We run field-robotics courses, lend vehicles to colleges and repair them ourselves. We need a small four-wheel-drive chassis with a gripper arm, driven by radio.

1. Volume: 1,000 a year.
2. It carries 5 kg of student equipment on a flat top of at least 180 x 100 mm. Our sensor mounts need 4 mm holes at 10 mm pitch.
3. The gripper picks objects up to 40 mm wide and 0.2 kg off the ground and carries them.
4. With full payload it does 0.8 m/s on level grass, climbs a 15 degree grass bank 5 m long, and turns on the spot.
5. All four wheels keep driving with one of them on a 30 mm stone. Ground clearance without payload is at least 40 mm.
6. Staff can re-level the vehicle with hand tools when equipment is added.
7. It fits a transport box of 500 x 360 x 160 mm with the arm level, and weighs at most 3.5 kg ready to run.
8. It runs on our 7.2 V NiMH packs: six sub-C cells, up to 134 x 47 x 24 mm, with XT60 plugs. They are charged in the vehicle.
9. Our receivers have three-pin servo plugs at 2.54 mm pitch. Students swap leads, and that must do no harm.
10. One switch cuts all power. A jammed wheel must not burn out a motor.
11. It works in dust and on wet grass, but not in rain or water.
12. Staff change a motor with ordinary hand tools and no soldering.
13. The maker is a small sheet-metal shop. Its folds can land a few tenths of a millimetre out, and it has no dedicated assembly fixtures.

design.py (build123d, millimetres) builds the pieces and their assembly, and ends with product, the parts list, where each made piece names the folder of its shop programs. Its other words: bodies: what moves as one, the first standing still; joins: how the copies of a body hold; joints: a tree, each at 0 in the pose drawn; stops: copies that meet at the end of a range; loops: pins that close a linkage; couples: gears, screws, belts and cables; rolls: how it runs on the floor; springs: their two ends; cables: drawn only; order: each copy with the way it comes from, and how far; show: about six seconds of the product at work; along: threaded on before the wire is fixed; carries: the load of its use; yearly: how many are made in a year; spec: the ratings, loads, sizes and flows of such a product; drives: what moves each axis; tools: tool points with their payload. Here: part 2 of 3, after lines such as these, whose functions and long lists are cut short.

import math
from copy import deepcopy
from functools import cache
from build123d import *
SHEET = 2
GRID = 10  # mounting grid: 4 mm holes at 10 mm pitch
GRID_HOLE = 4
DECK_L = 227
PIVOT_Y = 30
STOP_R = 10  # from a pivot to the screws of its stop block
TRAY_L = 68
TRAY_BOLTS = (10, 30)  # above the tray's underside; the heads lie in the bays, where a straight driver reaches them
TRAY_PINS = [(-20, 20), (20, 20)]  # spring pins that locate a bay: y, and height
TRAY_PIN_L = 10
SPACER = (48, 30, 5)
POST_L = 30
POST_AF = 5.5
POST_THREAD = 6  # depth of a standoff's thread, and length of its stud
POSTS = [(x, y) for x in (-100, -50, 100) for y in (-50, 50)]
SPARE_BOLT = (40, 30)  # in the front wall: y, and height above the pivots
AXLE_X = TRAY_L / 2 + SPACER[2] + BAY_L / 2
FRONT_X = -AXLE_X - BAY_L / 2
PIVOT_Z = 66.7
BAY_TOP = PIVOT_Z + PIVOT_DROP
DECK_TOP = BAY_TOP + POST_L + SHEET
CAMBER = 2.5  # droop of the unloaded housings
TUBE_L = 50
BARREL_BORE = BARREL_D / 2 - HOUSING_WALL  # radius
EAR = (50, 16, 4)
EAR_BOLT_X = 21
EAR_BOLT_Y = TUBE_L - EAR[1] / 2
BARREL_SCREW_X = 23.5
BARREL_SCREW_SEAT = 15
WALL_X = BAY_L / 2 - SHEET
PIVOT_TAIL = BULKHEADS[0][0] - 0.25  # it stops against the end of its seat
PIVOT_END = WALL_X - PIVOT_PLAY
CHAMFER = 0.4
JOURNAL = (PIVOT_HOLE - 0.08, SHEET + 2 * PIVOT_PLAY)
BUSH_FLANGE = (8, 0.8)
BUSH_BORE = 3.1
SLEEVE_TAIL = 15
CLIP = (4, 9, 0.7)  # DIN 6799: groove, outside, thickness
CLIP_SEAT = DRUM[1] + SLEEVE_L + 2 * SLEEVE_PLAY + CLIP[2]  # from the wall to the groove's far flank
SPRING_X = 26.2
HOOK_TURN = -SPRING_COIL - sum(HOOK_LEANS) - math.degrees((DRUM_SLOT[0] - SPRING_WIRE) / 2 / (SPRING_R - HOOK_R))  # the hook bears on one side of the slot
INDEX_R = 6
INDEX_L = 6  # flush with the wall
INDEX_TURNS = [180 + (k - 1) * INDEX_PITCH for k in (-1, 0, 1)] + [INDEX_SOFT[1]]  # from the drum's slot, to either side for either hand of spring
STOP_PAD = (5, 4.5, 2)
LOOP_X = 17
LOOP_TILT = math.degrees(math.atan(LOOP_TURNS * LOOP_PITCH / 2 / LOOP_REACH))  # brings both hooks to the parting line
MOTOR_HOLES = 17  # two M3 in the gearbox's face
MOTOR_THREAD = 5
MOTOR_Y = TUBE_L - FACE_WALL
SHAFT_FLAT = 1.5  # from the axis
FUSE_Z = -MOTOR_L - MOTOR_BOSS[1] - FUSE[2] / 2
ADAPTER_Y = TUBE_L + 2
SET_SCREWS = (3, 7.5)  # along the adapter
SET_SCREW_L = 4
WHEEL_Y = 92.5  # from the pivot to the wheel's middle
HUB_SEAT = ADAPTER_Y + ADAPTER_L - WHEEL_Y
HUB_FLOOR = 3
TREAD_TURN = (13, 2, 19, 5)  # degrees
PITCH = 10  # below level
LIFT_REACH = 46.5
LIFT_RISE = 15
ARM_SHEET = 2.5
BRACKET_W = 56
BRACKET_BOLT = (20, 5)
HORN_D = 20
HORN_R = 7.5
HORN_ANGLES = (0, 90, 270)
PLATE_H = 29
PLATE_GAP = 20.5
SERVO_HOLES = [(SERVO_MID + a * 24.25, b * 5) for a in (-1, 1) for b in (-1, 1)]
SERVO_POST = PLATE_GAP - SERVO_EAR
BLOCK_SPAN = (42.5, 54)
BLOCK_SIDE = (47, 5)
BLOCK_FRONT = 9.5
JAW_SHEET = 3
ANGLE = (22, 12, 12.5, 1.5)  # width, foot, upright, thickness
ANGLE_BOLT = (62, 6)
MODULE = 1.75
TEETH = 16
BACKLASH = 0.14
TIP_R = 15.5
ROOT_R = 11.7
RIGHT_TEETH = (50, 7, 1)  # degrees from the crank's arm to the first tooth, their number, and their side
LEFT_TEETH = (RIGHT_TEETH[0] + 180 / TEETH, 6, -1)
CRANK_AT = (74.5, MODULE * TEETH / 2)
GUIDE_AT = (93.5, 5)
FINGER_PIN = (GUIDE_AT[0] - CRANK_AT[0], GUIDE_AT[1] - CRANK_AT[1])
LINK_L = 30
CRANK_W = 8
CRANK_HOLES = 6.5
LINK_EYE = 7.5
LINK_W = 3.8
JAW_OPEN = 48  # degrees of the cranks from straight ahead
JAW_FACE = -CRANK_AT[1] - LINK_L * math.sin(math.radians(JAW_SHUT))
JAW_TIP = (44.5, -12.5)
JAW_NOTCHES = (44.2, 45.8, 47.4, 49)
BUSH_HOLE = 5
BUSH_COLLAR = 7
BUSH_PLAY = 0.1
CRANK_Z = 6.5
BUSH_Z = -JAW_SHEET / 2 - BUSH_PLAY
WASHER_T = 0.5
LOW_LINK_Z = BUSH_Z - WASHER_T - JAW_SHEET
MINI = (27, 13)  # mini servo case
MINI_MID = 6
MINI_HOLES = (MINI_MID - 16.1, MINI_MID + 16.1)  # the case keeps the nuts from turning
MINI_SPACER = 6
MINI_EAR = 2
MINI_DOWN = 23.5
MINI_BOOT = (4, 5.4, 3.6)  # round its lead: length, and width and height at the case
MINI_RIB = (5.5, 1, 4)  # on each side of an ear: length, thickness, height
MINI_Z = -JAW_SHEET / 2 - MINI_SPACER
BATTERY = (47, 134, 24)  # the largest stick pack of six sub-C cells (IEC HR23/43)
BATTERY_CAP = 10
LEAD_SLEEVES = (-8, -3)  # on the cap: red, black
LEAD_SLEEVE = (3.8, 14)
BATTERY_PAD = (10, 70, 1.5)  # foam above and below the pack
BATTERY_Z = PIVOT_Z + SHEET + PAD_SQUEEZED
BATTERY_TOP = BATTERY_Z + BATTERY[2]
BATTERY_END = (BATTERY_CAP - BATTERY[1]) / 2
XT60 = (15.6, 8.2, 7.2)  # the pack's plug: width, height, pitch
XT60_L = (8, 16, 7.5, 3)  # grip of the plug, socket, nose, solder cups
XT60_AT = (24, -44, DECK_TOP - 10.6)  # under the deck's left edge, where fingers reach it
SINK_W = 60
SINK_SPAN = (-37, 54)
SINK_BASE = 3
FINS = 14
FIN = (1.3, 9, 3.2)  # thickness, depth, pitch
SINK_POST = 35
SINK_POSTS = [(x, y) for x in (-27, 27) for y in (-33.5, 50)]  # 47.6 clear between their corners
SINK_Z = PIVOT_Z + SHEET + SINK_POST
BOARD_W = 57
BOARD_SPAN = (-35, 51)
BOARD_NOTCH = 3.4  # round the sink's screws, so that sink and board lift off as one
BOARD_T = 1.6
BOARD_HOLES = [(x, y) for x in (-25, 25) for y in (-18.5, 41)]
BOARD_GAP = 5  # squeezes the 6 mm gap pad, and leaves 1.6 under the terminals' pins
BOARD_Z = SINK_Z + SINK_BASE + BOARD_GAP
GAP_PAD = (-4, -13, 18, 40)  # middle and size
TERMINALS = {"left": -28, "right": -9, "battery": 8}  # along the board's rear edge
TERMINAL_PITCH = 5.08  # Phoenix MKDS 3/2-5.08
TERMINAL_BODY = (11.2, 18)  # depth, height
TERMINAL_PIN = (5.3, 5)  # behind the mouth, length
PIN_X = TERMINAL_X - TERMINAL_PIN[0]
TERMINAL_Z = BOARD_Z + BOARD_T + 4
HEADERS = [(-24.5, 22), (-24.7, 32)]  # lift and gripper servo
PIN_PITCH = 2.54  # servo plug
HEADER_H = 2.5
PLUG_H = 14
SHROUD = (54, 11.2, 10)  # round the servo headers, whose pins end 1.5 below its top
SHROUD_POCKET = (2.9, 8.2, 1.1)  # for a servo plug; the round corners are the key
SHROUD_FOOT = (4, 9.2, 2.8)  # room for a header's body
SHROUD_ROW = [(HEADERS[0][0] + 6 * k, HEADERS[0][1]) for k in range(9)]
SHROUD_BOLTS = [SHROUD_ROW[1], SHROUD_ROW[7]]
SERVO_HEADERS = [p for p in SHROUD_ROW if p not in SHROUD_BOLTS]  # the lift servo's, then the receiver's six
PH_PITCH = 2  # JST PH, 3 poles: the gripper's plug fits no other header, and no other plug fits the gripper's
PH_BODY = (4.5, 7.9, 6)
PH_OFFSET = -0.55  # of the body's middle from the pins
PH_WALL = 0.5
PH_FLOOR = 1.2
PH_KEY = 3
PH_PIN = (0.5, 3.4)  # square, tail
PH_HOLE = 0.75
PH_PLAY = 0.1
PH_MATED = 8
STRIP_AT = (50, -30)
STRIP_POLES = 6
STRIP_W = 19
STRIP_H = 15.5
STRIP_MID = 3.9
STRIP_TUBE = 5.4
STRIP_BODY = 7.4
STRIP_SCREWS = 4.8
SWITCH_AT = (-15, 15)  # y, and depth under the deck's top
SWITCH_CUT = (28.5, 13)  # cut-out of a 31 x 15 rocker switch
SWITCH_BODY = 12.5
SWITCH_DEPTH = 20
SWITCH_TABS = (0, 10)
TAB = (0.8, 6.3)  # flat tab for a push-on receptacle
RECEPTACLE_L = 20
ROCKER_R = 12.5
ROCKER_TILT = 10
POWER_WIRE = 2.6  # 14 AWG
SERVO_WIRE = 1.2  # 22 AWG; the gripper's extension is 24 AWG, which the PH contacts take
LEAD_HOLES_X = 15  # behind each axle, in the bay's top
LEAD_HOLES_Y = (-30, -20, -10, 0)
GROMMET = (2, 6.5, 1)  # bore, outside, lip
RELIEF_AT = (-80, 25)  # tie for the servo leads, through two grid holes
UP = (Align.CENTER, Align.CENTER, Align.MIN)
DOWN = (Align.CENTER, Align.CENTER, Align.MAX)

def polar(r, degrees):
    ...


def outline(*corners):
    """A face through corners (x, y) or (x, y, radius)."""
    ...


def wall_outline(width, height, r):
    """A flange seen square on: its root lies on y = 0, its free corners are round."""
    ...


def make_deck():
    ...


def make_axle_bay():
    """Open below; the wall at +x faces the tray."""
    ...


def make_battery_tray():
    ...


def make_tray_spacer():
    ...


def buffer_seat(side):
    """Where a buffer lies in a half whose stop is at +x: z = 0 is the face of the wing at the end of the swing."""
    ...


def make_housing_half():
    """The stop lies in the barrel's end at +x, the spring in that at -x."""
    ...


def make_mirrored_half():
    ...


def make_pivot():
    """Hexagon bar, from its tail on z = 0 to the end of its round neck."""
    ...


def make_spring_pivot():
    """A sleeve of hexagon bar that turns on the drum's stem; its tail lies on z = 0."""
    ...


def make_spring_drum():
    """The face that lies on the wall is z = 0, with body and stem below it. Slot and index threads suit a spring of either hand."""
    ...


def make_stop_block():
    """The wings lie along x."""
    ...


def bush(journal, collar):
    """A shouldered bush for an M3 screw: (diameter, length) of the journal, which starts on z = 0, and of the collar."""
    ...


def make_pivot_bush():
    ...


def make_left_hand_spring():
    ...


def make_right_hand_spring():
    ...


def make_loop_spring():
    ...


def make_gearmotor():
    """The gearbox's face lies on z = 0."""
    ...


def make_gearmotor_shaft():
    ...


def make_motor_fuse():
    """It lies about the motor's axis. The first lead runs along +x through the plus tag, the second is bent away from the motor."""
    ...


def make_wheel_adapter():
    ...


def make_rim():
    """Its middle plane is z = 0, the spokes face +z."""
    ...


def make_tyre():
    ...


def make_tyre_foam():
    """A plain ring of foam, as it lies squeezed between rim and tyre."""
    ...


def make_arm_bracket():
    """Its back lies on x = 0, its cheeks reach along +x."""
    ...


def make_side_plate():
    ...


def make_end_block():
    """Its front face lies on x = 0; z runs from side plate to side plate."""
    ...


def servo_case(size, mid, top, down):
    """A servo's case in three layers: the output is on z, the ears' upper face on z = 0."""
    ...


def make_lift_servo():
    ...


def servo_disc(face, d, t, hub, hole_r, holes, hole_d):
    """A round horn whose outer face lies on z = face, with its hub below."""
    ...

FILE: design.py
def make_lift_horn():
    """The servo's output shaft with its disc and centre screw."""
    face = BRACKET_W / 2 - ARM_SHEET - PLATE_GAP / 2
    with BuildPart() as horn:
        add(servo_disc(face, HORN_D, 2.5, (9, face - 9.3), HORN_R, 4, 2.5))
        with Locations((0, 0, 3)):
            Cylinder(2.95, face - 3, align=UP)
        with Locations((0, 0, face)):
            Hole(3.2, 2)
            with Locations((0, 0, -2)):
                Cylinder(2.6, 1.6, align=UP)
    return horn.part


def make_idler_disc():
    with BuildPart() as idler:
        add(servo_disc(0, HORN_D, 2.5, (10, 5.5), HORN_R, 4, 2.5))
        Hole(3.05, 6)
    return idler.part


# ---------------------------------------------------------------- gripper pieces
def make_wrist_angle():
    """Its foot stands on z = 0, its back on x = 0."""
    width, foot, upright, t = ANGLE
    with BuildPart() as angle:
        with BuildSketch(Plane.XZ):
            add(outline((foot, 0), (0, 0, 2 * t), (0, upright), (t, upright), (t, t, t), (foot, t)))
        extrude(amount=width / 2, both=True)
        with BuildSketch(Plane.YZ):
            add(wall_outline(width, upright, 5), rotation=180)
            with Locations((0, BLOCK_FRONT - JAW_SHEET / 2)):
                Circle(1.7, mode=Mode.SUBTRACT)
        extrude(amount=foot, mode=Mode.INTERSECT)
        with BuildSketch():
            add(wall_outline(width, foot, 4), rotation=90)
            with Locations(*[(ANGLE_BOLT[0] - BLOCK_SPAN[1], s * ANGLE_BOLT[1]) for s in (-1, 1)]):
                Circle(1.6, mode=Mode.SUBTRACT)
        extrude(amount=upright, mode=Mode.INTERSECT)
    return angle.part


PLATE_PIVOTS = [CRANK_AT, GUIDE_AT, (GUIDE_AT[0], -GUIDE_AT[1])]


def make_gripper_plate():
    (u, v), tail, nose, lobe = CRANK_AT, BLOCK_SPAN[1] + 0.5, GUIDE_AT[0] + 5, 8.6
    with BuildPart() as plate:
        with BuildSketch():
            add(outline((tail, 11, 1.5), (tail, -11, 1.5), (60, -11, 3), (u - lobe, -18, 6), (u - lobe, -42, 8.4), (u + lobe, -42, 8.4), (u + lobe, -10.5, 4),
                        (nose, -10.5, 5), (nose, 10.5, 5), (86, 10.5, 4), (80, v + 7, 6), (69, v + 7, 6), (62, 11, 4)))
            with Locations((u, -v - 4.75)):  # window for the servo's gear cover
                RectangleRounded(11, 21.5, 1.5, mode=Mode.SUBTRACT)
            with Locations(*PLATE_PIVOTS):
                Circle(BUSH_HOLE / 2, mode=Mode.SUBTRACT)
            with Locations(*[(u, -v - x) for x in MINI_HOLES]):
                Circle(1.35, mode=Mode.SUBTRACT)
            with Locations(*[(ANGLE_BOLT[0], s * ANGLE_BOLT[1]) for s in (-1, 1)]):
                Circle(1.6, mode=Mode.SUBTRACT)
        extrude(amount=JAW_SHEET)
    return plate.part


def tooth_gap(angle, stock=0):
    """The room between two involute teeth of 20 degrees, with a round root."""
    pitch_r = MODULE * TEETH / 2
    base_r = pitch_r * math.cos(math.radians(20))
    involute = lambda r: math.tan(a := math.acos(base_r / r)) - a
    flank = lambda r, s: polar(r, angle + s * math.degrees(math.pi / TEETH / 2 + BACKLASH / 2 / pitch_r - stock / base_r + involute(r) - involute(pitch_r)))
    with BuildSketch(mode=Mode.PRIVATE) as gap:
        with BuildLine():
            for s in (-1, 1):
                ThreePointArc(flank(base_r, s), flank(pitch_r + 0.5, s), flank(TIP_R + 0.5, s))
            ThreePointArc(flank(base_r, -1), polar(ROOT_R + stock, angle), flank(base_r, 1))
            Polyline(flank(TIP_R + 0.5, -1), polar(TIP_R + 2, angle), flank(TIP_R + 0.5, 1))
        make_face()
    return gap.sketch


def gap_angles(first, count, hand):
    return [hand * (first + 360 / TEETH * (k - 0.5)) for k in range(count + 1)]


def crank(teeth, centre_hole, stock):
    """The arm lies along +x. With stock on the teeth, the blank."""
    gaps, rim = gap_angles(*teeth), TIP_R + stock
    with BuildPart() as part:
        with BuildSketch():
            with BuildLine():
                ThreePointArc(*[polar(rim, a) for a in (gaps[0], (gaps[0] + gaps[-1]) / 2, gaps[-1])])
                Polyline(polar(rim, gaps[0]), (0, 0), polar(rim, gaps[-1]))
            make_face()
            Circle(ROOT_R)
            with Locations((LINK_L / 2, 0)):
                SlotCenterToCenter(LINK_L, CRANK_W)
            add([tooth_gap(a, stock) for a in gaps], mode=Mode.SUBTRACT)
            Circle(centre_hole / 2, mode=Mode.SUBTRACT)
            with Locations((LINK_L, 0)):
                Circle(1.55, mode=Mode.SUBTRACT)
            with PolarLocations(CRANK_HOLES, 2):
                Circle(1.1, mode=Mode.SUBTRACT)
        extrude(amount=JAW_SHEET)
    return part.part


def make_drive_crank(stock=0):
    return crank(RIGHT_TEETH, 6, stock)


def make_idle_crank(stock=0):
    return crank(LEFT_TEETH, BUSH_BORE, stock)


def make_link():
    end = LINK_EYE / 2
    with BuildPart() as link:
        with BuildSketch() as shape:
            Rectangle(LINK_L, LINK_W, align=(Align.MIN, Align.CENTER))
            with Locations((0, 0), (LINK_L, 0)):
                Circle(end)
            fillet([v for v in shape.vertices() if abs(abs(v.Y) - LINK_W / 2) < 0.01], 3)
            with Locations((0, 0), (LINK_L, 0)):
                Circle(1.55, mode=Mode.SUBTRACT)
        extrude(amount=JAW_SHEET)
    return link.part


def make_finger():
    """One layer of the left finger; turned over, of the right. The crank's pin is the origin."""
    serration = [p for x in JAW_NOTCHES for p in ((x - 0.55, JAW_FACE), (x, JAW_FACE + 0.55), (x + 0.55, JAW_FACE))]
    with BuildPart() as finger:
        with BuildSketch():
            add(outline((-2.2, 6.4, 4.4), (-6.6, -1.5, 4.4), (18, -14.6, 4.4), (25, -12.6, 3), (40, -13, 1.5), (43, JAW_FACE), *serration,
                        (50.5, JAW_FACE), (51.3, -12, 4), (46, -7, 2), (23, -6, 8)))
            with Locations((0, 0), FINGER_PIN):
                Circle(BUSH_HOLE / 2, mode=Mode.SUBTRACT)
            with Locations(JAW_TIP):
                Circle(1.35, mode=Mode.SUBTRACT)
        extrude(amount=JAW_SHEET)
    return finger.part


PLATE_JOURNAL, FINGER_JOURNAL = ((BUSH_HOLE - 0.07, n * (JAW_SHEET + 2 * BUSH_PLAY)) for n in (1, 2))
PLATE_COLLAR, FINGER_COLLAR = ((BUSH_COLLAR, CRANK_Z - BUSH_Z - j[1]) for j in (PLATE_JOURNAL, FINGER_JOURNAL))


def make_plate_bush():
    return bush(PLATE_JOURNAL, PLATE_COLLAR)


def make_finger_bush():
    return bush(FINGER_JOURNAL, FINGER_COLLAR)


def make_gripper_servo():
    top = MINI_SPACER - 0.5
    with BuildPart() as servo:
        add(servo_case(MINI, MINI_MID, top, MINI_DOWN))
        with BuildSketch():
            with Locations((MINI_MID, 0)):
                RectangleRounded(MINI[0] + 12, MINI[1] - 0.5, 1.5)
            with Locations(*[(x, 0) for x in MINI_HOLES]):
                Circle(1.35, mode=Mode.SUBTRACT)
        extrude(amount=-MINI_EAR)
        reach, thickness, height = MINI_RIB
        for side in (-1, 1):  # ribs of the ears
            with BuildSketch(Plane.XZ.offset(side * (MINI[1] / 2 - 1 - thickness / 2))), Locations((MINI_MID, 0)):
                Trapezoid(MINI[0] + 2 * reach, height, math.degrees(math.atan2(height, reach)), align=(Align.CENTER, Align.MIN))
            extrude(amount=thickness / 2, both=True)
        with BuildSketch(Plane.YZ.offset(MINI_MID - MINI[0] / 2)), Locations((0, 4 - MINI_DOWN)):  # the lead's boot
            Rectangle(*MINI_BOOT[1:])
        extrude(amount=MINI_BOOT[0], dir=(-1, 0, 0), taper=8)
        with BuildSketch(Plane.XY.offset(top)):
            Circle(5)
            with Locations((6.5, 0)):
                SlotOverall(13, 7)
        extrude(amount=3.5)
        with Locations((0, 0, top + 3.5)):
            Hole(2.45, 6.2)
    return servo.part


def make_gripper_horn():
    face = CRANK_Z - MINI_Z
    with BuildPart() as horn:
        add(servo_disc(face, 17, 2, (7.5, face - 9.3), CRANK_HOLES, 2, 2))
        with Locations((0, 0, 3)):
            Cylinder(2.4, face - 3, align=UP)
        with Locations((0, 0, face)):
            Cylinder(2, 1.4, align=UP)  # centre screw
    return horn.part


# ---------------------------------------------------------------- electrics
def sink_section():
    t, depth, pitch = FIN
    fins = [p for k in range(FINS) for x in [(k - (FINS - 1) / 2) * pitch] for p in ((x - t / 2 - 0.1, 0), (x - t / 2 + 0.1, -depth), (x + t / 2 - 0.1, -depth), (x + t / 2 + 0.1, 0))]
    return [(-SINK_W / 2, SINK_BASE), (-SINK_W / 2, 0), *fins, (SINK_W / 2, 0), (SINK_W / 2, SINK_BASE)]


def make_heat_sink():
    """The fins hang below z = 0."""
    with BuildPart() as sink:
        with BuildSketch(Plane.XZ.offset(-SINK_SPAN[1])):
            add(outline(*sink_section()))
        extrude(amount=SINK_SPAN[1] - SINK_SPAN[0])
        with Locations((0, 0, SINK_BASE)):
            with Locations(*SINK_POSTS):
                Hole(1.7, SINK_BASE)
            with Locations(*BOARD_HOLES):
                Hole(1.5, SINK_BASE)  # M3
    return sink.part


def board_outline():
    """Corners, anticlockwise; each corner of the board is notched for a screw of the sink."""
    a, b, (y0, y1) = BOARD_W / 2, SINK_POSTS[-1][0] - BOARD_NOTCH, BOARD_SPAN
    low, high = SINK_POSTS[0][1] + BOARD_NOTCH, SINK_POSTS[-1][1] - BOARD_NOTCH
    side = [(b, y0), (b, low, 1.5), (a, low), (a, high), (b, high, 1.5), (b, y1)]
    return side + [(-x, *rest) for x, *rest in reversed(side)]


def make_controller_board():
    with BuildPart() as board:
        with BuildSketch():
            add(outline(*board_outline()))
            with Locations(*[(PIN_X, y) for y in TERMINALS.values()]), GridLocations(1, TERMINAL_PITCH, 1, 2):
                Circle(0.65, mode=Mode.SUBTRACT)
            with Locations(*BOARD_HOLES):
                Circle(1.6, mode=Mode.SUBTRACT)
            with Locations(*SHROUD_BOLTS):
                Circle(1.6, mode=Mode.SUBTRACT)
            with Locations(*SERVO_HEADERS), GridLocations(1, PIN_PITCH, 1, 3):
                Circle(0.5, mode=Mode.SUBTRACT)
            with Locations(HEADERS[1]), GridLocations(1, PH_PITCH, 1, 3):
                Circle(PH_HOLE / 2, mode=Mode.SUBTRACT)
        extrude(amount=BOARD_T)
    return board.part


def make_pad(length, width, height):
    with BuildPart() as pad:
        Box(length, width, height, align=UP)
    return pad.part


def battery_body(start, end):
    width, _, height = BATTERY
    with BuildPart() as body:
        with BuildSketch(Plane.XZ.offset(-start)):
            with Locations((0, height / 2)):
                RectangleRounded(width, height, height / 2 - 2)
        extrude(amount=start - end)
        fillet(body.edges().filter_by(Plane.XZ), 1)
    return body.part


def make_battery():
    """Six sub-C cells in two sticks; the shrink sleeve dips between them."""
    _, length, height = BATTERY
    with BuildPart() as battery:
        add(battery_body(BATTERY_CAP - length / 2, length / 2))
        with Locations((0, 0, -8), (0, 0, height + 8)):
            Cylinder(9, length, rotation=(90, 0, 0), mode=Mode.SUBTRACT)
    return battery.part


def make_battery_cap():
    """The pack's end cap, with the sleeves of its two leads."""
    with BuildPart() as cap:
        add(battery_body(-BATTERY[1] / 2, BATTERY_CAP - BATTERY[1] / 2))
        with Locations(*[(x, BATTERY_END, BATTERY[2]) for x in LEAD_SLEEVES]):
            Cylinder(LEAD_SLEEVE[0] / 2, LEAD_SLEEVE[1], align=UP)
            Cylinder(POWER_WIRE / 2, LEAD_SLEEVE[1], align=UP, mode=Mode.SUBTRACT)
    return cap.part


def xt60_section(wall=0):
    """Two corners are cut off: the key."""
    a, b = XT60[0] / 2 - wall, XT60[1] / 2 - wall
    return outline((a, -b), (a, b), (2.5 - a, b), (-a, b - 2.5), (-a, 2.5 - b), (2.5 - a, -b))


def make_battery_plug():
    """It meets its socket on z = 0."""
    grip, _, nose, cups = XT60_L
    with BuildPart() as plug:
        extrude(xt60_section(), -grip)
        extrude(xt60_section(0.9), nose)
        with Locations((0, 0, -grip)), GridLocations(XT60[2], 1, 2, 1):
            Cylinder(2, cups, align=DOWN)
    return plug.part


def make_battery_socket():
    _, length, nose, cups = XT60_L
    with BuildPart() as socket:
        extrude(xt60_section(), length)
        extrude(xt60_section(0.9), nose, mode=Mode.SUBTRACT)
        with Locations((0, 0, length)), GridLocations(XT60[2], 1, 2, 1):
            Cylinder(2, cups, align=UP)
    return socket.part


def make_board_terminal():
    """Two poles; the pins stand on x = 0, the mouths face +x."""
    (depth, height), (front, pin) = TERMINAL_BODY, TERMINAL_PIN
    with BuildPart() as terminal:
        with BuildSketch(Plane.XZ):
            add(outline((front, 0), (front, 10), (front - 2, height), (front - depth + 2, height), (front - depth, 10), (front - depth, 0)))
        extrude(amount=TERMINAL_PITCH, both=True)
        with GridLocations(1, TERMINAL_PITCH, 1, 2):
            Box(0.9, 0.9, pin, align=DOWN)
            with Locations((0, 0, height)):
                Hole(2, 3)
            with Locations((front, 0, TERMINAL_Z - BOARD_Z - BOARD_T)):
                Box(2 * front, 3.2, 4, mode=Mode.SUBTRACT)
    return terminal.part


def make_servo_header():
    with BuildPart() as header:
        Box(PIN_PITCH, 3 * PIN_PITCH, HEADER_H, align=UP)
        with Locations((0, 0, -3)), GridLocations(1, PIN_PITCH, 1, 3):
            Box(0.64, 0.64, 11.5, align=UP)
    return header.part


def make_header_shroud():
    """It stands on z = 0, in the board's x and y."""
    (a, b, r), (foot_a, foot_b, foot_h), height = SHROUD_POCKET, SHROUD_FOOT, SHROUD[2]
    with BuildPart() as shroud:
        with Locations(SHROUD_ROW[4]):
            Box(*SHROUD, align=UP)
        with BuildSketch():
            with Locations(*SERVO_HEADERS):
                add(outline((-a / 2, -b / 2, r), (a / 2, -b / 2), (a / 2, b / 2), (-a / 2, b / 2, r)))
            with Locations(*[(x + a / 2 - 0.65, y + s * (b / 2 - 0.65)) for x, y in SERVO_HEADERS for s in (-1, 1)]):
                Circle(1)  # the cutter clears the plug's square corners
            with Locations(*SHROUD_BOLTS):
                Circle(1.5)  # M3
        extrude(amount=height, mode=Mode.SUBTRACT)
        with BuildSketch():
            with Locations(*SERVO_HEADERS):
                RectangleRounded(foot_a, foot_b, 1)
        extrude(amount=foot_h, mode=Mode.SUBTRACT)
    return shroud.part


def make_servo_plug():
    with BuildPart() as plug:
        Box(2.6, 7.9, PLUG_H, align=UP)
        chamfer(plug.edges().filter_by(Axis.Z).group_by(Axis.X)[0], 0.6)  # the key
        with GridLocations(1, PIN_PITCH, 1, 3):
            Box(0.6, 0.6, 7, align=UP, mode=Mode.SUBTRACT)
    return plug.part


def ph_section(play=0):
    """The shroud's hollow, with the key through its +x wall."""
    depth, width, _ = PH_BODY
    with BuildSketch() as section:
        with Locations((PH_OFFSET, 0)):
            Rectangle(depth - 2 * (PH_WALL + play), width - 2 * (PH_WALL + play))
            Rectangle(depth / 2, PH_KEY - 2 * play, align=(Align.MIN, Align.CENTER))
    return section.sketch


def make_gripper_header():
    """JST B3B-PH-K; the pins stand on x = 0."""
    (pin, tail), height = PH_PIN, PH_BODY[2]
    with BuildPart() as header:
        with Locations((PH_OFFSET, 0)):
            Box(*PH_BODY, align=UP)
        extrude(Pos(0, 0, PH_FLOOR) * ph_section(), height, mode=Mode.SUBTRACT)
        with Locations((0, 0, -tail)), GridLocations(1, PH_PITCH, 1, 3):
            Box(pin, pin, tail + height - 1, align=UP)
    return header.part


def make_gripper_plug():
    """JST PHR-3; its nose stands on z = 0, and its flange stays above the shroud."""
    (depth, width, height), grip = PH_BODY, PH_PIN[0] - 0.04
    with BuildPart() as plug:
        extrude(ph_section(PH_PLAY), PH_MATED - PH_FLOOR)
        chamfer(plug.edges().group_by(Axis.Z)[0], CHAMFER)
        with Locations((PH_OFFSET, 0, PH_MATED - PH_FLOOR)):
            Box(depth, width - PH_PLAY, 1, align=DOWN)
        with GridLocations(1, PH_PITCH, 1, 3):
            Box(grip, grip, height - PH_FLOOR, align=UP, mode=Mode.SUBTRACT)
    return plug.part


def make_extension_joint():
    """A servo plug in its socket, wrapped and stuck down with tape."""
    with BuildPart() as joint:
        with Locations((0, 0, 2.5)):
            Box(21, 10, 5)
            fillet(joint.edges().filter_by(Axis.X), 1.5)
            Box(30, 8, 3)
    return joint.part


def make_cable_tie():
    with BuildPart() as tie:
        Cylinder(3.6, 2.5)
        with Locations((0, 4.3)):
            Box(4.5, 3.4, 4.5)
        Cylinder(2.7, 5, mode=Mode.SUBTRACT)
    return tie.part


def make_relief_tie():
    """Round the sheet between two grid holes and over two flat leads; the sheet lies below z = 0."""
    span, height = 6.8, SHEET + 2 * SERVO_WIRE
    with BuildPart() as tie:
        with BuildSketch(Plane.YZ):
            with Locations((0, height / 2 - SHEET)):
                RectangleRounded(span + 2, height + 2, 1)
                Rectangle(span, height, mode=Mode.SUBTRACT)
        extrude(amount=1.25, both=True)
        with Locations((0, 0, 2 * SERVO_WIRE)):
            Box(4.5, 4.5, 3.4, align=UP)
    return tie.part


def make_strip_housing():
    """A terminal strip of 10 mm pitch: the row runs along y, wires enter along x."""
    with BuildPart() as housing:
        Box(5.6, STRIP_POLES * GRID - 3, 2.5, align=UP)
        with GridLocations(1, GRID, 1, STRIP_POLES):
            Box(STRIP_W, GRID - 1, STRIP_BODY, align=UP)
        with GridLocations(2 * STRIP_SCREWS, GRID, 2, STRIP_POLES):
            Cylinder(3.45, STRIP_H, align=UP)
            with Locations((0, 0, STRIP_MID)):
                Cylinder(2, STRIP_H, align=UP, mode=Mode.SUBTRACT)
            with Locations((0, 0, STRIP_BODY)):
                Cylinder(2.65, STRIP_H, align=UP, mode=Mode.SUBTRACT)
        with GridLocations(1, GRID, 1, STRIP_POLES - 1):
            Cylinder(1.6, STRIP_H, align=UP, mode=Mode.SUBTRACT)
        with Locations((0, 0, STRIP_MID)), GridLocations(1, GRID, 1, STRIP_POLES):
            Cylinder(STRIP_TUBE / 2 + 0.03, STRIP_W, rotation=(0, 90, 0), mode=Mode.SUBTRACT)
    return housing.part


def make_strip_contact():
    """One pole's brass tube with its two screws."""
    with BuildPart() as contact:
        Cylinder(STRIP_TUBE / 2, STRIP_W - 4, rotation=(0, 90, 0))
        with GridLocations(2 * STRIP_SCREWS, 1, 2, 1):
            Cylinder(1.5, 8, align=UP)
            with Locations((0, 0, 8)):
                Cylinder(2.4, 2, align=UP)
            with Locations((0, 0, 10)):
                Box(0.8, 6, 1.8, mode=Mode.SUBTRACT)
        Cylinder(1.75, STRIP_W, rotation=(0, 90, 0), mode=Mode.SUBTRACT)
    return contact.part


def make_switch_housing():
    """The rim seats on z = 0."""
    length, width = SWITCH_CUT[0] - 0.5, SWITCH_CUT[1] - 0.3
    with BuildPart() as housing:
        with BuildSketch():
            RectangleRounded(SWITCH_CUT[0] + 2.5, SWITCH_CUT[1] + 2, 1)
        extrude(amount=2)
        Box(length, width, SWITCH_BODY, align=DOWN)
        with BuildSketch(Plane.XZ):  # snap wedges
            add(outline((length / 2, -SHEET), (length / 2 + 0.7, -SHEET - 0.4), (length / 2, -8)))
            mirror(about=Plane.YZ)
        extrude(amount=2.8, both=True)
        with Locations((0, 0, -4.6)):
            Box(2 * ROCKER_R + 0.3, 11.3, 7, align=UP, mode=Mode.SUBTRACT)
        with Locations((0, 0, 1)):
            Cylinder(0.65, 12.2, rotation=(90, 0, 0), mode=Mode.SUBTRACT)
        with Locations(*[(x, 0) for x in SWITCH_TABS]):
            with Locations((0, 0, -SWITCH_BODY)):
                Box(*TAB, SWITCH_DEPTH - SWITCH_BODY, align=DOWN)
    return housing.part


def make_switch_plug():
    """An insulated receptacle; its mouth lies on z = 0."""
    with BuildPart() as plug:
        Box(4.4, 9.2, RECEPTACLE_L / 2, align=DOWN)
        fillet(plug.edges().filter_by(Axis.Z), 1)
        Cylinder(2.1, RECEPTACLE_L, align=DOWN)
        Box(TAB[0] - 0.04, TAB[1] + 0.2, SWITCH_DEPTH - SWITCH_BODY + 0.5, align=DOWN, mode=Mode.SUBTRACT)  # its curls grip the tab
    return plug.part


def make_switch_rocker():
    with BuildPart() as rocker:
        with BuildSketch(Plane.XZ):
            Circle(ROCKER_R)
            add(outline((0, 1.3), (ROCKER_R, 3.5), (ROCKER_R, -2), (-ROCKER_R, -2), (-ROCKER_R, 3.5)), mode=Mode.INTERSECT)
        extrude(amount=5.5, both=True)
        Cylinder(0.6, 12.1, rotation=(90, 0, 0))
    return rocker.part


# ---------------------------------------------------------------- standard parts
PAN_HEADS = {2: (4, 1.6), 2.5: (5, 2.1), 3: (5.6, 2.4), 4: (8, 3.1)}  # ISO 7045
SOCKETS = {3: (5.5, 3, 2.5)}  # ISO 4762
BUTTONS = {3: (5.7, 1.65, 2), 4: (7.6, 2.2, 2.5)}  # ISO 7380
NUTS = {2.5: (5, 2), 3: (5.5, 2.4)}  # ISO 4032
PITCHES = {2: 0.4, 2.5: 0.45, 3: 0.5, 4: 0.7}


@cache
def make_pan_screw(d, length):
    head, height = PAN_HEADS[d]
    with BuildPart() as screw:
        Cylinder(head / 2, height, align=UP)
        fillet(screw.edges().sort_by(Axis.Z)[-1], height / 2)
        with Locations((0, 0, height)), PolarLocations(0, 2, angular_range=180):
            Box(0.55 * head, 0.14 * head, height, mode=Mode.SUBTRACT)
        Cylinder(d / 2, length, align=DOWN)
    return screw.part


@cache
def make_cap_screw(d, length):
    head, height, key = SOCKETS[d]
    with BuildPart() as screw:
        Cylinder(head / 2, height, align=UP)
        chamfer(screw.edges().sort_by(Axis.Z)[-1], d / 12)
        with BuildSketch(Plane.XY.offset(height)):
            RegularPolygon(key / 2, 6, major_radius=False)
        extrude(amount=-0.55 * height, mode=Mode.SUBTRACT)
        Cylinder(d / 2, length, align=DOWN)
    return screw.part


@cache
def make_button_screw(d, length):
    head, height, key = BUTTONS[d]
    with BuildPart() as screw:
        with BuildSketch(Plane.XZ):
            with BuildLine():
                Polyline((0.62 * key, height), (0, height), (0, 0), (head / 2, 0), (head / 2, 0.15 * height))
                RadiusArc((head / 2, 0.15 * height), (0.62 * key, height), -0.6 * head)
            make_face()
        revolve(axis=Axis.Z)
        with BuildSketch(Plane.XY.offset(height)):
            RegularPolygon(key / 2, 6, major_radius=False)
        extrude(amount=-0.65 * height, mode=Mode.SUBTRACT)
        Cylinder(d / 2, length, align=DOWN)
    return screw.part


def make_set_screw(length):
    """ISO 4026, M3."""
    with BuildPart() as screw:
        Cylinder(1.5, length, align=DOWN)
        chamfer(screw.edges().sort_by(Axis.Z)[0], 0.4)
        with BuildSketch():
            RegularPolygon(0.75, 6, major_radius=False)
        extrude(amount=-1.5, mode=Mode.SUBTRACT)
    return screw.part


@cache
def make_nut(d, insert=0):
    """With an insert's height: ISO 10511."""
    flats, height = NUTS[d]
    with BuildPart() as nut:
        with BuildSketch():
            RegularPolygon(flats / 2, 6, major_radius=False)
        extrude(amount=height)
        if insert:
            with Locations((0, 0, height)):
                Cone(flats / 2 - 0.15, flats / 2 - 0.55, insert, align=UP)
        Cylinder(d / 2, height + insert, align=UP, mode=Mode.SUBTRACT)
    return nut.part


def make_stem_clip():
    """DIN 6799; it is open toward +x."""
    groove, outside, thickness = CLIP
    with BuildPart() as clip:
        with BuildSketch():
            Circle(outside / 2)
            Circle(groove / 2, mode=Mode.SUBTRACT)
            Rectangle(outside, 0.84 * groove, align=(Align.MIN, Align.CENTER), mode=Mode.SUBTRACT)
        extrude(amount=thickness)
    return clip.part


def make_tray_pin():
    """ISO 13337, as it sits in a grid hole."""
    with BuildPart() as pin:
        Cylinder(GRID_HOLE / 2, TRAY_PIN_L, align=UP)
        chamfer(pin.edges().filter_by(GeomType.CIRCLE), 0.3)
        Cylinder(GRID_HOLE / 2 - 0.5, TRAY_PIN_L, align=UP, mode=Mode.SUBTRACT)
        Box(0.4, GRID_HOLE, TRAY_PIN_L, align=(Align.CENTER, Align.MAX, Align.MIN), mode=Mode.SUBTRACT)
    return pin.part


def make_grommet():
    """For a grid hole; the sheet lies below z = 0."""
    bore, outside, lip = GROMMET
    with BuildPart() as grommet:
        with Locations((0, 0, -SHEET / 2)):
            Cylinder(outside / 2, SHEET + 2 * lip)
            fillet(grommet.edges().filter_by(GeomType.CIRCLE), 0.7 * lip)
            Cylinder(outside, SHEET, mode=Mode.SUBTRACT)
            Cylinder(GRID_HOLE / 2, SHEET)
            Cylinder(bore / 2, SHEET + 2 * lip, mode=Mode.SUBTRACT)
    return grommet.part


def make_sleeve(bore, outside, height):
    with BuildPart() as sleeve:
        Cylinder(outside / 2, height, align=UP)
        Cylinder(bore / 2, height, align=UP, mode=Mode.SUBTRACT)
    return sleeve.part

def make_standoff(d, flats, length, stud=0):
    """Tapped at both ends, or with a stud below z = 0."""
    with BuildPart() as post:
        with BuildSketch():
            RegularPolygon(flats / 2, 6, major_radius=False, rotation=30)
        extrude(amount=length)
        with Locations((0, 0, length)):
            Hole(d / 2, POST_THREAD)
        if stud:
            Cylinder(d / 2, stud, align=DOWN)
        else:
            Cylinder(d / 2, POST_THREAD, align=UP, mode=Mode.SUBTRACT)
    return post.part


# ---------------------------------------------------------------- places
TO_X, TO_MINUS_X, TO_Y, TO_MINUS_Y, OVER = Rot(0, 90, 0), Rot(0, -90, 0), Rot(-90, 0, 0), Rot(90, 0, 0), Rot(180, 0, 0)
CORNERS = {"front left": (-1, -1), "front right": (-1, 1), "rear left": (1, -1), "rear right": (1, 1)}
HOUSINGS = [Pos(sx * AXLE_X, sy * PIVOT_Y, PIVOT_Z) * Rot(0, 0, 90 - 90 * sy) * Rot(-CAMBER, 0, 0) for sx, sy in CORNERS.values()]
SPRING_ENDS = [sx * sy for sx, sy in CORNERS.values()]  # the end of each barrel that faces away from the tray
SPRINGS = [h * Pos(end * SPRING_X, 0, 0) * Location(Plane((0, 0, 0), (0, -1, 0), (1, 0, 0))) for h, end in zip(HOUSINGS, SPRING_ENDS)]
INNER_ENDS, OUTER_ENDS = ([h * Rot(0, 0, 90 + 90 * s * end) for h, end in zip(HOUSINGS, SPRING_ENDS)] for s in (1, -1))  # x runs out along the barrel
HALVES, MIRRORED_HALVES = ([h * Rot(0, 90 + 90 * s * end, 0) for h, end in zip(HOUSINGS, SPRING_ENDS)] for s in (1, -1))
BUFFERS = [h * Rot(0, 0, a) * buffer_seat(s) for pair in zip(HALVES, MIRRORED_HALVES) for h, a in zip(pair, (0, 180)) for s in (-1, 1)]
DRUMS = [p * Rot(0, 0, HOOK_TURN) * Pos(0, 0, end * (WALL_X - SPRING_X)) * Rot(90 - 90 * end, 0, 0) for p, end in zip(SPRINGS, SPRING_ENDS)]
# All four drums stand at the middle setting; under the arm and an empty deck the rear ones take the top hole
INDEXES = [p * Pos(*polar(INDEX_R, -end * INDEX_TURNS[1]), SHEET) for p, end in zip(DRUMS, SPRING_ENDS)]
STOPS = [Location(Plane((sx * (AXLE_X - WALL_X), sy * PIVOT_Y, PIVOT_Z), (0, 1, 0), (sx, 0, 0))) for sx, sy in CORNERS.values()]
LOOPS = [Pos(sx * AXLE_X, 0, PIVOT_Z + BARREL_BORE * math.sin(math.radians(CAMBER))) * Rot(0, 0, a) * Pos(LOOP_X, 0, 0) * Rot(-LOOP_TILT, 0, 0)
         for sx in (-1, 1) for a in (0, 180)]
AXLES = [h * TO_Y for h in HOUSINGS]  # z runs outward along the motor
TYRES = [a * Pos(0, 0, WHEEL_Y) * Rot(0, 90 - 90 * sy, 0) * Rot(0, 0, turn) for a, (sx, sy), turn in zip(AXLES, CORNERS.values(), TREAD_TURN)]
BAYS = [Pos(sx * AXLE_X, 0, BAY_TOP) * Rot(0, 0, 90 + 90 * sx) for sx in (-1, 1)]
TRAY_SIDES = [Pos(0, 0, PIVOT_Z) * Rot(0, 0, a) for a in (180, 0)]
STRIP = Pos(*STRIP_AT, BAY_TOP)
STRIP_BOLTS = (-20, 20)
SWITCH = Pos(DECK_L / 2, SWITCH_AT[0], DECK_TOP - SWITCH_AT[1]) * Location(Plane.YZ)
BATTERY_PLUG = Location(Plane(XT60_AT, (0, 0, 1), (1, 0, 0)))
BRACKET = Pos(FRONT_X, 0, PIVOT_Z + LIFT_RISE) * Rot(0, 0, 180)
LIFT = BRACKET * Pos(LIFT_REACH, 0, 0)
ARM = LIFT * Rot(0, PITCH, 0)  # x forward, y to the left
LIFT_SERVO = ARM * Pos(0, PLATE_GAP / 2, 0) * TO_Y
LEFT_SIDE, RIGHT_SIDE = (ARM * Pos(0, s * (PLATE_GAP / 2 + ARM_SHEET), 0) * turn for s, turn in ((1, TO_Y), (-1, TO_MINUS_Y)))
CHEEKS = [LIFT * Pos(0, s * BRACKET_W / 2, 0) * turn for s, turn in ((1, TO_Y), (-1, TO_MINUS_Y))]
WRISTS = [ARM * Rot(a, 0, 0) for a in (0, 180)]
MINI_SERVO = ARM * Pos(CRANK_AT[0], -CRANK_AT[1], MINI_Z) * Rot(0, 0, -90)
CRANKS, GUIDES = ([ARM * Pos(u, s * v, 0) * Rot(0, 0, s * JAW_OPEN) for s in (-1, 1)] for u, v in (CRANK_AT, GUIDE_AT))  # right, left
CRANK_PINS, GUIDE_PINS = ([p * Pos(LINK_L, 0, 0) for p in roots] for roots in (CRANKS, GUIDES))
FINGERS = [p * Rot(0, 0, -s * JAW_OPEN) for p, s in zip(CRANK_PINS, (-1, 1))]
JAW_TIPS = [f * Pos(JAW_TIP[0], s * JAW_TIP[1], 0) for f, s in zip(FINGERS, (-1, 1))]
ROOTS, PINS = [CRANKS[1], *GUIDES], [CRANK_PINS[1], *GUIDE_PINS, CRANK_PINS[0]]
EXTENSION = ARM * Pos(6, 12.5, PLATE_H / 2) * Rot(0, 0, -15)
TIE = Location(Plane((FRONT_X - 16, -18, PIVOT_Z + 29), z_dir=(0.65, -0.6, 0.45), x_dir=(0.6, 0.65, 0)))

if __name__ == "__main__":
    half, tyre, rim, motor, shaft, adapter = make_housing_half(), make_tyre(), make_rim(), make_gearmotor(), make_gearmotor_shaft(), make_wheel_adapter()
    bay, pivot_bush, loop, link, finger = make_axle_bay(), make_pivot_bush(), make_loop_spring(), make_link(), make_finger()
    mirrored_half, lock_nut = make_mirrored_half(), make_nut(3, 1.6)
    assembly = Compound(children=[
        Pos(0, 0, PIVOT_Z) * make_battery_tray(),  # Battery tray-1
        *[b * bay for b in BAYS],  # Axle bay
        *[s * Pos(TRAY_L / 2, 0, sum(TRAY_BOLTS) / 2) * Location(Plane.YZ) * make_tray_spacer() for s in TRAY_SIDES],  # Tray spacer
        *[s * Pos(TRAY_L / 2 + (SPACER[2] - TRAY_PIN_L) / 2, y, z) * TO_X * make_tray_pin() for s in TRAY_SIDES for y, z in TRAY_PINS],  # Tray pin
        *[s * Pos(TRAY_L / 2 + SPACER[2] + SHEET, 0, z) * TO_X * make_cap_screw(3, 14) for s in TRAY_SIDES for z in TRAY_BOLTS],  # Tray bolt
        *[s * Pos(TRAY_L / 2 - SHEET, 0, z) * TO_MINUS_X * lock_nut for s in TRAY_SIDES for z in TRAY_BOLTS],  # Tray nut
        *[Pos(x, y, BAY_TOP) * make_standoff(3, POST_AF, POST_L, POST_THREAD) for x, y in POSTS],  # Deck post
        *[Pos(x, y, BAY_TOP - SHEET) * OVER * make_nut(3) for x, y in POSTS],  # Post nut
        Pos(0, 0, DECK_TOP) * make_deck(),  # Deck-1
        *[Pos(x, y, DECK_TOP) * make_pan_screw(3, 6) for x, y in POSTS],  # Deck screw
        Pos(FRONT_X, SPARE_BOLT[0], PIVOT_Z + SPARE_BOLT[1]) * TO_MINUS_X * make_cap_screw(3, 8),  # Accessory bolt-1
        Pos(FRONT_X + SHEET, SPARE_BOLT[0], PIVOT_Z + SPARE_BOLT[1]) * TO_X * lock_nut,  # Accessory nut-1
        *[p * half for p in HALVES],  # Housing half
        *[p * mirrored_half for p in MIRRORED_HALVES],  # Mirrored half
        *[e * Pos(PIVOT_TAIL, 0, 0) * Location(Plane.YZ) * make_pivot() for e in INNER_ENDS],  # Pivot
        *[e * Pos(SLEEVE_TAIL, 0, 0) * Location(Plane.YZ) * make_spring_pivot() for e in OUTER_ENDS],  # Spring pivot
        *[e * Pos(PIVOT_END, 0, 0) * TO_X * pivot_bush for e in INNER_ENDS],  # Pivot bush
        *[e * Pos(PIVOT_END + JOURNAL[1] + BUSH_FLANGE[1], 0, 0) * TO_X * make_pan_screw(3, 8) for e in INNER_ENDS],  # Pivot screw
        *[e * Rot(a, 0, 0) * Pos(BARREL_SCREW_X, 0, BARREL_SCREW_SEAT) * make_pan_screw(3, 14) for e in INNER_ENDS for a in (0, 180)],  # Barrel screw
        *[e * Rot(a, 0, 0) * Pos(BARREL_SCREW_X, 0, BARREL_SCREW_SEAT) * make_pan_screw(3, 12) for e in OUTER_ENDS for a in (0, 180)],  # Sleeve screw
        *[h * Pos(s * EAR_BOLT_X, EAR_BOLT_Y, EAR[2]) * make_cap_screw(3, 14) for h in HOUSINGS for s in (-1, 1)],  # Ear bolt
        *[h * Pos(s * EAR_BOLT_X, EAR_BOLT_Y, -EAR[2]) * OVER * lock_nut for h in HOUSINGS for s in (-1, 1)],  # Ear nut
        *[p * make_left_hand_spring() for p, end in zip(SPRINGS, SPRING_ENDS) if end > 0],  # Left-hand spring
        *[p * make_right_hand_spring() for p, end in zip(SPRINGS, SPRING_ENDS) if end < 0],  # Right-hand spring
        *[p * make_spring_drum() for p in DRUMS],  # Spring drum
        *[p * Pos(0, 0, -CLIP_SEAT) * make_stem_clip() for p in DRUMS],  # Stem clip
        *[p * Pos(0, 0, SHEET) * make_button_screw(4, 6) for p in DRUMS],  # Anchor screw
        *[p * make_set_screw(INDEX_L) for p in INDEXES],  # Index screw
        *[p * make_stop_block() for p in STOPS],  # Stop block
        *[p * Pos(s * STOP_R, 0, -SHEET) * OVER * make_button_screw(3, 8) for p in STOPS for s in (-1, 1)],  # Stop screw
        *[p * make_pad(*STOP_PAD) for p in BUFFERS],  # Stop buffer
        *[p * loop for p in LOOPS],  # Loop spring
        *[a * Pos(0, 0, MOTOR_Y) * motor for a in AXLES],  # Gearmotor
        *[a * Pos(0, 0, MOTOR_Y) * shaft for a in AXLES],  # Gearmotor shaft
        *[a * Pos(0, 0, MOTOR_Y + FUSE_Z) * make_motor_fuse() for a in AXLES],  # Motor fuse
        *[a * Pos(s * MOTOR_HOLES / 2, 0, TUBE_L) * make_button_screw(3, 6) for a in AXLES for s in (-1, 1)],  # Motor screw
        *[a * Pos(0, 0, ADAPTER_Y) * adapter for a in AXLES],  # Wheel adapter
        *[a * Pos(SHAFT_FLAT + SET_SCREW_L, 0, ADAPTER_Y + z) * TO_X * make_set_screw(SET_SCREW_L) for a in AXLES for z in SET_SCREWS],  # Set screw
        *[a * Pos(0, 0, WHEEL_Y) * rim for a in AXLES],  # Rim
        *[t * tyre for t in TYRES],  # Tyre
        *[t * make_tyre_foam() for t in TYRES],  # Tyre foam
        *[a * Pos(0, 0, WHEEL_Y + HUB_SEAT + HUB_FLOOR) * make_pan_screw(4, 12) for a in AXLES],  # Wheel screw
        *[Pos(s * 10, 0, z) * make_pad(*BATTERY_PAD) for z in (BATTERY_Z - BATTERY_PAD[2], BATTERY_TOP) for s in (-1, 1)],  # Battery pad
        Pos(0, 0, BATTERY_Z) * make_battery(),  # Battery-1
        Pos(0, 0, BATTERY_Z) * make_battery_cap(),  # Battery cap-1
        BATTERY_PLUG * make_battery_plug(),  # Battery plug-1
        BATTERY_PLUG * make_battery_socket(),  # Battery socket-1
        *[Pos(x, y, PIVOT_Z + SHEET) * make_standoff(3, POST_AF, SINK_POST) for x, y in SINK_POSTS],  # Sink post
        *[Pos(x, y, PIVOT_Z) * OVER * make_pan_screw(3, 6) for x, y in SINK_POSTS],  # Floor screw
        Pos(0, 0, SINK_Z) * make_heat_sink(),  # Heat sink-1
        *[Pos(x, y, SINK_Z + SINK_BASE) * make_pan_screw(3, 8) for x, y in SINK_POSTS],  # Sink screw
        Pos(*GAP_PAD[:2], SINK_Z + SINK_BASE) * make_pad(*GAP_PAD[2:], BOARD_GAP),  # Thermal pad-1
        *[Pos(x, y, SINK_Z + SINK_BASE) * make_sleeve(3.2, 6, BOARD_GAP) for x, y in BOARD_HOLES],  # Board spacer
        Pos(0, 0, BOARD_Z) * make_controller_board(),  # Controller board-1
        *[Pos(x, y, BOARD_Z + BOARD_T) * make_pan_screw(3, 10) for x, y in BOARD_HOLES],  # Board screw
        *[Pos(PIN_X, y, BOARD_Z + BOARD_T) * make_board_terminal() for y in TERMINALS.values()],  # Board terminal
        *[Pos(x, y, BOARD_Z + BOARD_T) * make_servo_header() for x, y in SERVO_HEADERS],  # Servo header
        Pos(0, 0, BOARD_Z + BOARD_T) * make_header_shroud(),  # Header shroud-1
        *[Pos(x, y, BOARD_Z) * OVER * make_pan_screw(3, 10) for x, y in SHROUD_BOLTS],  # Shroud screw
        Pos(*HEADERS[0], BOARD_Z + BOARD_T + HEADER_H) * make_servo_plug(),  # Servo plug-1
        Pos(*HEADERS[1], BOARD_Z + BOARD_T) * make_gripper_header(),  # Gripper header-1
        Pos(*HEADERS[1], BOARD_Z + BOARD_T + PH_FLOOR) * make_gripper_plug(),  # Gripper plug-1
        STRIP * make_strip_housing(),  # Terminal strip-1
        *[STRIP * Pos(0, GRID * (k - (STRIP_POLES - 1) / 2), STRIP_MID) * make_strip_contact() for k in range(STRIP_POLES)],  # Terminal contact
        *[STRIP * Pos(0, y, STRIP_BODY) * make_pan_screw(3, 14) for y in STRIP_BOLTS],  # Strip screw
        *[STRIP * Pos(0, y, -SHEET) * OVER * lock_nut for y in STRIP_BOLTS],  # Strip nut
        *[Pos(sx * AXLE_X + LEAD_HOLES_X, y, BAY_TOP) * make_grommet() for sx in (-1, 1) for y in LEAD_HOLES_Y],  # Grommet
        SWITCH * make_switch_housing(),  # Main switch-1
        SWITCH * Pos(0, 0, 1) * Rot(0, ROCKER_TILT, 0) * make_switch_rocker(),  # Switch rocker-1
        *[SWITCH * Pos(x, 0, -SWITCH_BODY) * make_switch_plug() for x in SWITCH_TABS],  # Switch plug
        BRACKET * make_arm_bracket(),  # Arm bracket-1
        *[BRACKET * Pos(ARM_SHEET, s * BRACKET_BOLT[0], BRACKET_BOLT[1]) * TO_X * make_pan_screw(3, 10) for s in (-1, 1)],  # Bracket screw
        *[BRACKET * Pos(-SHEET, s * BRACKET_BOLT[0], BRACKET_BOLT[1]) * TO_MINUS_X * lock_nut for s in (-1, 1)],  # Bracket nut
        LIFT_SERVO * make_lift_servo(),  # Lift servo-1
        LIFT * Pos(0, PLATE_GAP / 2, 0) * TO_Y * make_lift_horn(),  # Lift horn-1
        CHEEKS[1] * Pos(0, 0, -ARM_SHEET) * make_idler_disc(),  # Idler disc-1
        *[c * Pos(*polar(HORN_R, a), 0) * make_pan_screw(2.5, 6) for c in CHEEKS for a in HORN_ANGLES],  # Cheek screw
        *[s * Pos(0, 0, -ARM_SHEET) * make_side_plate() for s in (LEFT_SIDE, RIGHT_SIDE)],  # Side plate
        *[RIGHT_SIDE * Pos(x, y, -ARM_SHEET - SERVO_POST) * make_standoff(2.5, 4.5, SERVO_POST) for x, y in SERVO_HOLES],  # Servo post
        *[s * Pos(x, y, 0) * make_pan_screw(2.5, 8) for s in (LEFT_SIDE, RIGHT_SIDE) for x, y in SERVO_HOLES],  # Servo screw
        ARM * Pos(BLOCK_SPAN[1], PLATE_GAP / 2, 0) * TO_MINUS_Y * make_end_block(),  # End block-1
        *[s * Pos(BLOCK_SIDE[0], k * BLOCK_SIDE[1], 0) * make_button_screw(3, 10) for s in (LEFT_SIDE, RIGHT_SIDE) for k in (-1, 1)],  # Block screw
        *[w * Pos(BLOCK_SPAN[1], 0, JAW_SHEET / 2) * make_wrist_angle() for w in WRISTS],  # Wrist angle
        *[w * Pos(BLOCK_SPAN[1] + ANGLE[3], 0, BLOCK_FRONT) * TO_X * make_pan_screw(3, 10) for w in WRISTS],  # Wrist screw
        ARM * Pos(0, 0, -JAW_SHEET / 2) * make_gripper_plate(),  # Gripper plate-1
        *[ARM * Pos(ANGLE_BOLT[0], s * ANGLE_BOLT[1], JAW_SHEET / 2 + ANGLE[3]) * make_pan_screw(3, 10) for s in (-1, 1)],  # Angle screw
        *[ARM * Pos(ANGLE_BOLT[0], s * ANGLE_BOLT[1], -JAW_SHEET / 2 - ANGLE[3]) * OVER * lock_nut for s in (-1, 1)],  # Angle nut
        MINI_SERVO * make_gripper_servo(),  # Gripper servo-1
        CRANKS[0] * Pos(0, 0, MINI_Z) * make_gripper_horn(),  # Gripper horn-1
        *[MINI_SERVO * Pos(x, 0, 0) * make_sleeve(2.7, 4.5, MINI_SPACER) for x in MINI_HOLES],  # Servo spacer
        *[MINI_SERVO * Pos(x, 0, MINI_SPACER + JAW_SHEET) * make_pan_screw(2.5, 20) for x in MINI_HOLES],  # Spacer screw
        *[MINI_SERVO * Pos(x, 0, -MINI_EAR) * Rot(180, 0, 30) * make_nut(2.5, 0.75) for x in MINI_HOLES],  # Spacer nut
        CRANKS[0] * Pos(0, 0, CRANK_Z) * make_drive_crank(),  # Drive crank-1
        CRANKS[1] * Pos(0, 0, CRANK_Z) * make_idle_crank(),  # Idle crank-1
        *[CRANKS[0] * Pos(s * CRANK_HOLES, 0, CRANK_Z + JAW_SHEET) * make_pan_screw(2, 6) for s in (-1, 1)],  # Horn screw
        *[p * Pos(0, 0, z) * link for z, roots in ((LOW_LINK_Z, ROOTS), (CRANK_Z, GUIDES)) for p in roots],  # Link
        *[f * Pos(0, 0, JAW_SHEET * (k + up - 0.5)) * Rot(180 * up, 0, 0) * finger for f, up in zip(FINGERS, (1, 0)) for k in (0, 1)],  # Finger
        *[p * Pos(0, 0, BUSH_Z) * make_plate_bush() for p in ROOTS],  # Plate bush
        *[p * Pos(0, 0, BUSH_Z) * make_finger_bush() for p in PINS],  # Finger bush
        *[p * Pos(0, 0, CRANK_Z + JAW_SHEET) * make_pan_screw(3, 20) for p in ROOTS + PINS],  # Link screw
        *[p * Pos(0, 0, BUSH_Z - WASHER_T) * make_sleeve(3.2, 7, WASHER_T) for p in ROOTS + PINS],  # Link washer
        *[p * Pos(0, 0, BUSH_Z - WASHER_T if p is CRANK_PINS[0] else LOW_LINK_Z) * OVER * lock_nut for p in ROOTS + PINS],  # Link nut
        *[t * Pos(0, 0, 1.5 * JAW_SHEET) * make_pan_screw(2.5, 8) for t in JAW_TIPS],  # Tip screw
        *[t * Pos(0, 0, -JAW_SHEET / 2) * OVER * make_nut(2.5) for t in JAW_TIPS],  # Tip nut
        EXTENSION * make_extension_joint(),  # Extension plug-1
        TIE * make_cable_tie(),  # Cable tie-1
        Pos(*RELIEF_AT, BAY_TOP) * make_relief_tie(),  # Relief tie-1
    ])


# ---------------------------------------------------------------- product
def at(place, *point):
    return [round(v, 3) for v in (place * Pos(*point)).position] if point else [round(v, 3) for v in place.position]


def way(place, *direction):
    return [round(v, 5) for v in (place * Pos(*direction)).position - place.position]


def copies(name, *numbers):
    return [f"{name}-{n}" for n in numbers]


def share(name, k, count):
    """The k-th set of count copies."""
    return copies(name, *range(k * count + 1, (k + 1) * count + 1))


def put(names, origin, travel=30):
    return {"put": [names] if isinstance(names, str) else names, "from": origin, "travel": travel}


def made(name, material, finish, **more):
    return {name: {"folder": name.lower().replace(" ", "_").replace("-", "_"), "material": material, "finish": finish, **more}}


def hardware(standard, *names):
    return {name: {"bought": standard, "material": "stainless steel 304", "finish": "stainless steel"} for name in names}


def thread(d, start, end, male=False):
    return {"male": male, "d": d, "pitch": PITCHES[d], "from": list(start), "to": list(end)}


def disc_threads(d, r, count, face, t):
    return [thread(d, (*polar(r, 360 * k / count), face), (*polar(r, 360 * k / count), face - t)) for k in range(count)]


def post_threads(d, length):
    return [thread(d, (0, 0, 0), (0, 0, POST_THREAD)), thread(d, (0, 0, length), (0, 0, length - POST_THREAD))]


ALUMINIUM = "aluminium 5052-H32"
PATCH = " with locking patch"
GEARMOTOR = "gear motor 25D x 52, brushed, 7.2 V, 75:1 steel spur gearbox, 160 rpm, stall 1.08 N m at 6.6 A"
BATTERY_NAME = "NiMH battery pack, 6 sub-C cells, 7.2 V, 5 Ah, with leads, a 30 A fuse link and a 70 C cut-out"
STANDARD_SERVO = "hobby servo standard 40 x 20 with idler shaft and two discs, metal gears, 180 deg, 1.3 N m and 2 A at 5 V"
MINI_SERVO_NAME = "hobby servo mini 27 x 13 with disc, metal gears, 180 deg, 0.3 N m and 0.8 A at 5 V"
STRIP_NAME = "screw terminal strip, polyamide, 6 ways at 10 mm pitch, for 4 mm2, 32 A"
SWITCH_NAME = "automotive rocker switch 31 x 15, 1-pole, 30 A 12 V DC, 6.3 mm tabs"

pieces = {
    **made("Battery tray", ALUMINIUM, "black anodised"),
    **made("Axle bay", ALUMINIUM, "black anodised"),
    **made("Deck", ALUMINIUM, "black anodised"),
    **made("Tray spacer", "acetal (POM)", "black plastic"),
    **made("Housing half", "PA6-GF30", "black plastic"),
    **made("Mirrored half", "PA6-GF30", "black plastic"),
    **made("Pivot", "brass C360", "nickel"),
    **made("Spring pivot", "brass C360", "nickel"),
    **made("Spring drum", "free-cutting steel 11SMnPb30", "zinc steel"),
    **made("Stop block", ALUMINIUM, "black anodised"),
    **made("Pivot bush", "brass C360", "nickel"),
    **made("Left-hand spring", "spring steel", "nickel"),
    **made("Right-hand spring", "spring steel", "nickel"),
    **made("Loop spring", "spring steel", "nickel"),
    **made("Wheel adapter", "brass C360", "nickel"),
    **made("Rim", "ABS", "chrome"),
    **made("Tyre", "rubber NR", "black rubber"),
    **made("Heat sink", "aluminium 6063-T6", "aluminium"),
    **made("Controller board", "FR4", "green"),
    **made("Header shroud", "acetal (POM)", "black plastic"),
    **made("Arm bracket", ALUMINIUM, "aluminium"),
    **made("Side plate", ALUMINIUM, "aluminium"),
    **made("End block", "acetal (POM)", "white plastic"),
    **made("Wrist angle", ALUMINIUM, "aluminium"),
    **made("Gripper plate", ALUMINIUM, "aluminium"),
    **made("Drive crank", ALUMINIUM, "aluminium"),
    **made("Idle crank", ALUMINIUM, "aluminium"),
    **made("Link", ALUMINIUM, "aluminium"),
    **made("Finger", ALUMINIUM, "aluminium"),
    **made("Plate bush", "brass C360", "nickel"),
    **made("Finger bush", "brass C360", "nickel"),
    "Gearmotor": {"bought": GEARMOTOR, "material": "steel", "finish": "zinc steel", "grams": 88,
                  "threads": disc_threads(3, MOTOR_HOLES / 2, 2, 0, MOTOR_THREAD)},
    "Gearmotor shaft": {"bought": GEARMOTOR, "material": "steel", "finish": "steel", "grams": 2},
    "Motor fuse": {"bought": "resettable PTC fuse RGEF250, radial, 16 V, holds 2.5 A, trips at 4.7 A", "material": "PA6", "finish": "yellow plastic", "grams": 0.4},
    "Lift servo": {"bought": STANDARD_SERVO, "material": "PA6-GF30", "finish": "black plastic", "grams": 55},
    "Lift horn": {"bought": STANDARD_SERVO, "material": "aluminium", "finish": "black anodised", "grams": 4,
                  "threads": disc_threads(2.5, HORN_R, 4, BRACKET_W / 2 - ARM_SHEET - PLATE_GAP / 2, 2.5)},
    "Idler disc": {"bought": STANDARD_SERVO, "material": "aluminium", "finish": "black anodised", "grams": 2, "threads": disc_threads(2.5, HORN_R, 4, 0, 2.5)},
    "Gripper servo": {"bought": MINI_SERVO_NAME, "material": "PA6-GF30", "finish": "black plastic", "grams": 18},
    "Gripper horn": {"bought": MINI_SERVO_NAME, "material": "aluminium", "finish": "black anodised", "grams": 2, "threads": disc_threads(2, CRANK_HOLES, 2, CRANK_Z - MINI_Z, 2)},
    "Battery": {"bought": BATTERY_NAME, "material": "steel", "finish": "#2f8f62 plastic", "grams": 385},
    "Battery cap": {"bought": BATTERY_NAME, "material": "ABS", "finish": "black plastic", "grams": 5},
    "Battery plug": {"bought": "XT60 connector, female, keyed, 2 poles, 30 A", "material": "PA6", "finish": "black plastic", "grams": 3.3},
    "Battery socket": {"bought": "XT60 connector, male, keyed, 2 poles, 30 A", "material": "PA6", "finish": "black plastic", "grams": 3.4},
    "Battery pad": {"bought": "self-adhesive foam strip 10 x 70 x 1.5", "material": "foam", "finish": "black rubber", "grams": 0.4},
    "Stop buffer": {"bought": "self-adhesive polyurethane buffer 5 x 4.5 x 2, 90 Shore A", "material": "TPU", "finish": "black rubber", "grams": 0.05},
    "Thermal pad": {"bought": "self-adhesive thermal gap pad 18 x 40 x 6, 3 W/mK", "material": "silicone", "finish": "grey rubber", "grams": 10},
    "Board terminal": {"bought": "screw terminal block MKDS 3/2-5.08, 2 poles, for 4 mm2, 32 A", "material": "PA6", "finish": "#2a62b8 plastic", "grams": 4},
    "Switch plug": {"bought": "insulated push-on receptacle 6.3 x 0.8, 30 A", "material": "PA6", "finish": "black plastic", "grams": 1.2},
    "Terminal strip": {"bought": STRIP_NAME, "material": "PA6", "finish": "white plastic", "grams": 9},
    "Terminal contact": {"bought": STRIP_NAME, "material": "brass", "finish": "nickel", "grams": 2.3},
    "Main switch": {"bought": SWITCH_NAME, "material": "PA6", "finish": "black plastic", "grams": 3},
    "Switch rocker": {"bought": SWITCH_NAME, "material": "PA6", "finish": "black plastic", "grams": 1},
    "Servo header": {"bought": "pin header 1x3, 2.54 mm pitch, straight", "material": "brass", "finish": "black plastic", "grams": 0.2},
    "Servo plug": {"bought": "servo plug, 3 poles, 2.54 mm pitch, keyed, 3 A", "material": "PA6", "finish": "black plastic", "grams": 0.4},
    "Gripper header": {"bought": "shrouded header JST B3B-PH-K, 3 poles, 2 mm pitch, keyed, 2 A", "material": "PA6", "finish": "white plastic", "grams": 0.2},
    "Gripper plug": {"bought": "crimp plug JST PHR-3 with SPH-002T contacts, 3 poles, 2 mm pitch, keyed, 2 A", "material": "PA6", "finish": "white plastic", "grams": 0.2},
    "Extension plug": {"bought": "servo extension plug and socket, 3 poles, 3 A, wrapped in adhesive tape", "material": "PA6", "finish": "black plastic", "grams": 1.5},
    **{name: {"bought": "cable tie 2.5 x 100, nylon, 80 N", "material": "PA6", "finish": "white plastic", "grams": 0.3, "flexible": True} for name in ("Cable tie", "Relief tie")},
